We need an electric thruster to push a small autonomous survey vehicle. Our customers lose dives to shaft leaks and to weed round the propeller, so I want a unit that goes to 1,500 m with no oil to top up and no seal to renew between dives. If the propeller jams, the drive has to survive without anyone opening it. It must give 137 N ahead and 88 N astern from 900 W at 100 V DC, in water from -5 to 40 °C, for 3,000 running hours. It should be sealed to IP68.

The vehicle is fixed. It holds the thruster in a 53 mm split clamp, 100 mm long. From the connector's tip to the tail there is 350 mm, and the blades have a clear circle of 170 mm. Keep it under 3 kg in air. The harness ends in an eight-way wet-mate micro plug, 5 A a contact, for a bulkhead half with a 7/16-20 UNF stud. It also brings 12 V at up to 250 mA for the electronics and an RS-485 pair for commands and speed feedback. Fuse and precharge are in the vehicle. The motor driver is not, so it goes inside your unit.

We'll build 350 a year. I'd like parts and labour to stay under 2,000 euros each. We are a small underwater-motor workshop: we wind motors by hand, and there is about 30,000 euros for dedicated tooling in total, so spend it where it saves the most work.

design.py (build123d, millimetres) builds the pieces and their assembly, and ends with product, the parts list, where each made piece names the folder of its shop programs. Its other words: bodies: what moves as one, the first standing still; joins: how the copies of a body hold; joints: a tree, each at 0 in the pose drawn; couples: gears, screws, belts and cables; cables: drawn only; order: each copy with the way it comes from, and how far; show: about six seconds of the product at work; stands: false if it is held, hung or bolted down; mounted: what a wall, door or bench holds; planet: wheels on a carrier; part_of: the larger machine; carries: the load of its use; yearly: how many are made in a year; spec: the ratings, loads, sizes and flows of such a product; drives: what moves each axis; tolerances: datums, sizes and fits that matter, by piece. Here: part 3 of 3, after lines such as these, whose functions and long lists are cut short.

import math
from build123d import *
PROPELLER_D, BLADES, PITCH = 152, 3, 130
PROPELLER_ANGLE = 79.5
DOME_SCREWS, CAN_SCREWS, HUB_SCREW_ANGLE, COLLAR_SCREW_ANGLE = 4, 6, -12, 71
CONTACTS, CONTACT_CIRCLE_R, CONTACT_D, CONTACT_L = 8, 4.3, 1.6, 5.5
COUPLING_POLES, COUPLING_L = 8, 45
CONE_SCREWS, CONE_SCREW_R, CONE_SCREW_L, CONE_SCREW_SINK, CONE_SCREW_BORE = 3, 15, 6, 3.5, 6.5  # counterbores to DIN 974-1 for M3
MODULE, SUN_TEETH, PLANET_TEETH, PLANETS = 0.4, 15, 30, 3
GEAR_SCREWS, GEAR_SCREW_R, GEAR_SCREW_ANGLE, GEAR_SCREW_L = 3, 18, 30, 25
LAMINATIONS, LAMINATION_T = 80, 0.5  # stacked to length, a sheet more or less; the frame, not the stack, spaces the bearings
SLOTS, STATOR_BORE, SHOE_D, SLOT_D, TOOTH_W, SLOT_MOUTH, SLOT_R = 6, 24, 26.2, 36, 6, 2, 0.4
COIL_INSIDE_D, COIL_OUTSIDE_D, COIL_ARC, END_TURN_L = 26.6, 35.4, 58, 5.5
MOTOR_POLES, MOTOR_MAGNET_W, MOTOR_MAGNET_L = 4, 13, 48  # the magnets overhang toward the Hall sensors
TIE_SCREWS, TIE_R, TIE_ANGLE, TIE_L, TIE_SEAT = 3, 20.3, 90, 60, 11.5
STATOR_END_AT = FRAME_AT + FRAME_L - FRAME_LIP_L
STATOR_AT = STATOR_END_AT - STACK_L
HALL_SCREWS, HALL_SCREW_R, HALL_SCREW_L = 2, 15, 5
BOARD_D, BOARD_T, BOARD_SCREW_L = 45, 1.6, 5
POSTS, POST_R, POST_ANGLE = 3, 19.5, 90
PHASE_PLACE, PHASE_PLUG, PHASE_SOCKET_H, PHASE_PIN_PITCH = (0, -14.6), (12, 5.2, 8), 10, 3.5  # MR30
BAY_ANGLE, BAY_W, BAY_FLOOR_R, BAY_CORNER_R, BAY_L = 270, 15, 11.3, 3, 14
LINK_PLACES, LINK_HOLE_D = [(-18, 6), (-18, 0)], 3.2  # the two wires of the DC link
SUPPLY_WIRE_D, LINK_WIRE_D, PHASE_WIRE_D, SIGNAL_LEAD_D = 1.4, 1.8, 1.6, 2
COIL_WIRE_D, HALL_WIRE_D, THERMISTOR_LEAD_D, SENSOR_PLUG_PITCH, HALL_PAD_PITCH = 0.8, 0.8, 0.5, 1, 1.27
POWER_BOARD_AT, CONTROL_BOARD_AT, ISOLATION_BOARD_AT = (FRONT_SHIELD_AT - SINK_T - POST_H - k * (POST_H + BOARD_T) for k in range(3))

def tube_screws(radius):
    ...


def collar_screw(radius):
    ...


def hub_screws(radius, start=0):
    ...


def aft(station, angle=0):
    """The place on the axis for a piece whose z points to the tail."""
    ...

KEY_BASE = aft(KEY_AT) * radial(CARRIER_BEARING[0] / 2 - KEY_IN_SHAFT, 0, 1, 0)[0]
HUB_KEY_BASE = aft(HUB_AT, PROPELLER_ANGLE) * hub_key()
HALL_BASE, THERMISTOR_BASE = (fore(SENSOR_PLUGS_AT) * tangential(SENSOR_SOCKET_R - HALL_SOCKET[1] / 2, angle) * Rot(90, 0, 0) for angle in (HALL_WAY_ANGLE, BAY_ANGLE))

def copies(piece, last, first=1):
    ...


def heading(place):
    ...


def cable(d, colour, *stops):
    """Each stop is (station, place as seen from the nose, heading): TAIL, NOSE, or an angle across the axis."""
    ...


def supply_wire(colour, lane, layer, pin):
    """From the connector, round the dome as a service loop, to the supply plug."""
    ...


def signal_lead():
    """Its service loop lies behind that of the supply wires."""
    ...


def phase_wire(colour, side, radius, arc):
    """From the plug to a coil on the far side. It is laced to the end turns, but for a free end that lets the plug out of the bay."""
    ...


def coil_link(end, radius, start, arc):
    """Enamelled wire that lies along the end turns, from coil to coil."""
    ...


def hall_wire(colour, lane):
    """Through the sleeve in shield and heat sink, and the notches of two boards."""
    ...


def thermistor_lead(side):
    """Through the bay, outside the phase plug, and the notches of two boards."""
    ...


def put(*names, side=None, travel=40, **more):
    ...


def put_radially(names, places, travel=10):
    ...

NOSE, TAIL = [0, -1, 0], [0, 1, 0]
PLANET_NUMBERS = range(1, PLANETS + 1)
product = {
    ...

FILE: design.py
    # Rails. 100 V DC, 9 A (10 A peak), from the vehicle, whose fuse and emergency contactor cut it: two contacts and two 20 AWG wires a pole,
    #   supply plug, link capacitors, two 18 AWG link wires, bridge. Above 129 V or 18 A a comparator switches the bridge off and the motor coasts,
    #   so braking can't pump the link up; a suppressor holds surges to 193 V, under the 200 V of bridge and capacitors.
    # 12 V signal supply, 250 mA at most, from the vehicle: signal lead, isolation board, which makes an isolated 5 V; 3.3 V for transceiver and controller.
    # 12 V, 100 mA, from the link by a step-down converter on the power board, behind a clamp of its own: gate drivers and Hall sensors.
    # Motor, limited to 12.5 A: three half bridges, phase plug, three 18 AWG wires.
    # Hall sensors: five 30 AWG wires, Hall plug, controller. Winding thermistor: two leads, its own plug, controller.
    # Command and speed feedback: RS-485 in the signal lead; the controller stops the motor when the command is lost.
    "cables": [
        *[supply_wire(*wire) for wire in (("red", -1, 1, 3.25), ("red", -1, -1, 1.75), ("black", 1, 1, -1.75), ("black", 1, -1, -3.25))],
        signal_lead(),
        *[cable(LINK_WIRE_D, colour, (ISOLATION_BOARD_AT, place, TAIL), (POWER_BOARD_AT - BOARD_T, place, TAIL)) for colour, place in zip(("red", "black"), LINK_PLACES)],
        *[phase_wire(*wire) for wire in (("red", -1, 15.8, -120), ("white", 0, 14.1, 180), ("blue", 1, 15.8, 120))],
        *[coil_link(STATOR_END_AT + END_TURN_L + COIL_WIRE_D / 2, 14.2 + 1.1 * k, 210 + 60 * k, 180) for k in range(3)],  # opposite coils in series
        *[coil_link(STATOR_AT - END_TURN_L - COIL_WIRE_D / 2, 17.1, start, 60) for start in (210, 270)],  # star point
        *[hall_wire(colour, k - 2) for k, colour in enumerate(("black", "red", "orange", "blue", "violet"))],
        thermistor_lead(1), thermistor_lead(-1),
    ],
    "order": [
        {"group": "connector", "steps": [put("Connector body-1", "Connector insert-1", copies("Connector contact", CONTACTS)), put("Connector O-ring-1", side=TAIL, travel=15)]},
        {"group": "nose", "steps": [put("Dome-1"), put("@connector", side=NOSE, travel=15), put(copies("Housing O-ring", 2), side=TAIL, travel=15)]},
        {"group": "stator", "steps": [
            put("Lamination-1"), *[put(name, side=TAIL, travel=2) for name in copies("Lamination", LAMINATIONS, 2)],
            put(copies("Motor coil", SLOTS), in_place="wound"), put("Thermistor-1", side=NOSE, travel=5),
            put("Motor frame-1", side=TAIL, travel=55)]},  # the leads get their plugs now, on the bench
        {"group": "front shield", "steps": [
            put("Front shield-1"), put("Wave washer-1", side=TAIL, travel=20), put("Motor bearing inner-1", "Motor bearing outer-1", side=TAIL, travel=20),
            put("Hall board-1", side=TAIL, travel=15), put(copies("Hall board screw", HALL_SCREWS), side=TAIL, travel=20)]},
        {"group": "motor rotor", "steps": [
            put("Motor shaft-1"), put(copies("Motor magnet", MOTOR_POLES), side=NOSE, travel=60), put("Motor sleeve-1", side=NOSE, travel=60),
            # Balanced in two planes to G6.3, with putty between the magnets. Then both bearings are pressed on by their inner rings,
            # the front one through the shield's bore, while the shaft stands on its collar.
            put("Motor bearing inner-2", "Motor bearing outer-2", side=TAIL, travel=25), put("@front shield", side=NOSE, travel=20)]},
        *[{"group": f"planet {k}", "steps": [put(f"Planet gear-{k}"), put(f"Needle bearing cup-{k}", f"Needle bearing rollers-{k}", side=NOSE, travel=12)]} for k in PLANET_NUMBERS],
        {"group": "gear housing", "steps": [
            put("Gear housing-1"), put("Ring dowel-1", side=NOSE, travel=10),
            put("Carrier bearing inner-2", "Carrier bearing outer-2", side=NOSE), put("Carrier bearing inner-1", "Carrier bearing outer-1", side=NOSE),
            put("Bore circlip-1", side=NOSE, travel=20)]},
        {"group": "inner magnets", "steps": [
            put("Inner rotor core-1"), put(copies("Inner magnet", COUPLING_POLES), side=TAIL, travel=50), put("Coupling sleeve-1", side=TAIL, travel=50)]},
        {"group": "gear stage", "steps": [
            put("Planet carrier-1"), put(copies("Planet pin", PLANETS), side=NOSE, travel=10), put(copies("Planet shim", PLANETS), side=NOSE, travel=16),
            *[put(f"@planet {k}", side=NOSE, travel=16) for k in PLANET_NUMBERS],  # needles and shims are greased
            put(copies("Planet shim", 2 * PLANETS, PLANETS + 1), side=NOSE, travel=6), put("Carrier cheek-1", side=NOSE, travel=16),
            put("@gear housing", side=TAIL, travel=90), put("Shaft circlip-1", side=TAIL, travel=60), put("Key-1", side=heading(KEY_BASE), travel=15),
            put("@inner magnets", side=TAIL, travel=60), put("Shaft circlip-2", side=TAIL, travel=12),
            put("Pilot bearing inner-1", "Pilot bearing outer-1", side=TAIL, travel=8)]},
        {"group": "power board", "steps": [put("Power board-1"), put(copies("MOSFET", 6), "Phase socket-1", side=TAIL, travel=5), put("Stacking socket-1", side=NOSE, travel=5)]},
        {"group": "control board", "steps": [
            put("Control board-1"), put("Stacking header-1", side=TAIL, travel=5), put("Stacking socket-2", "Hall socket-1", "Thermistor socket-1", side=NOSE, travel=5)]},
        {"group": "isolation board", "steps": [
            put("Isolation board-1"), put("Stacking header-2", side=TAIL, travel=5), put(copies("Capacitor", 2), "Supply socket-1", "Signal socket-1", side=NOSE, travel=5)]},
        {"group": "heat sink", "steps": [put("Heat sink-1"), put(copies("Post", POSTS), "Thermal pad-1", side=NOSE, travel=10)]},
        {"group": "rotor shell", "steps": [put("Rotor shell-1"), put("Rear bush-1", side=NOSE, travel=80), put("Shell O-ring-1", side=NOSE, travel=65)]},
        {"group": "propeller", "steps": [
            put("Back iron-1"), put(copies("Outer magnet", COUPLING_POLES), side=NOSE, travel=50), put("Liner-1", side=NOSE, travel=60),
            put("Potting-1", in_place="poured"),  # under vacuum, from the open end, before the shell goes on
            put("Liner O-ring-1", side=NOSE, travel=8), put("@rotor shell", side=TAIL, travel=65), put("Front bush-1", side=NOSE, travel=10),
            put("Propeller key-1", side=heading(HUB_KEY_BASE), travel=5),
            put("Propeller-1", side=TAIL, travel=60), *put_radially(copies("Hub screw", BLADES), [aft(0, PROPELLER_ANGLE) * p for p in hub_screws(0)], 5),
            put("Tail cone-1", side=TAIL), put(copies("Cone screw", CONE_SCREWS), side=TAIL, travel=15)]},
        put("Can-1"),
        put(copies("Housing O-ring", 4, 3), side=NOSE, travel=15),
        put("@gear stage", side=NOSE, travel=105),
        put("Ring gear-1", side=NOSE, travel=20),  # the teeth are packed with grease before the shield shuts them in
        put("Rear shield-1", side=NOSE, travel=10),
        put(copies("Gear screw", GEAR_SCREWS), side=NOSE),
        put("@stator", side=NOSE, travel=10),
        put("@motor rotor", side=NOSE, travel=80),  # the stator's two plugs pass through the shield's bay, and hang outside
        put(copies("Tie screw", TIE_SCREWS), side=NOSE, travel=70),
        put("@heat sink", side=NOSE, travel=15),
        put(copies("Heat sink screw", POSTS), side=NOSE, travel=20),
        put("Cable sleeve-1", side=NOSE, travel=20),
        put("@power board", side=NOSE, travel=15),
        put("Phase plug-1", path=[[0, 0.63 * PHASE_SOCKET_H, 0], [0, 0, -BAY_W]]),  # in from the side, and pushed home in plain view
        put(copies("Post", 2 * POSTS, POSTS + 1), side=NOSE, travel=10),
        put("@control board", side=NOSE, travel=10),
        put("Hall plug-1", side=heading(HALL_BASE), travel=15),
        put("Thermistor plug-1", side=heading(THERMISTOR_BASE), travel=15),
        put(copies("Post", 3 * POSTS, 2 * POSTS + 1), side=NOSE, travel=10),
        put("@isolation board", side=NOSE, travel=10),
        put(copies("Board screw", POSTS), side=NOSE, travel=25),
        put("Tube-1", side=NOSE, travel=140),
        put("Supply plug-1", "Signal plug-1", side=NOSE, travel=25),
        put("@nose", side=NOSE, travel=20),
        *put_radially(copies("Housing screw", DOME_SCREWS + CAN_SCREWS), [aft(0) * p for p in tube_screws(0)]),
        put("Front sleeve-1", side=TAIL, travel=100),
        put("Collar-1", side=TAIL, travel=105),
        put("Collar screw-1", side=heading(aft(0) * collar_screw(0)), travel=10),
        put("Spindle sleeve-1", side=TAIL, travel=30),
        put("@propeller", side=TAIL, travel=100),
        put("Thrust washer-1", side=TAIL, travel=20),
        put("Tail washer-1", side=TAIL, travel=14),
        put("Lock nut-1", side=TAIL, travel=12),
        put("Cap nut-1", side=TAIL, travel=8),
    ],
    "show": [
        {"move": {"propeller": 360}, "seconds": 1.5},
        {"move": {"propeller": 1800}, "seconds": 2.5, "steady": True},
        {"move": {"propeller": 1080}, "seconds": 2},
    ],
    "spec": {
        "size": [314, None, None], "grams": 2400,
        "volts": 100, "watts": 900, "ip": 68,
        "loads": [{"on": "Propeller-1", "newtons": 88, "way": TAIL}, {"joint": "propeller", "newton_metres": 5.2}],  # thrust astern; a jammed propeller
    },
}
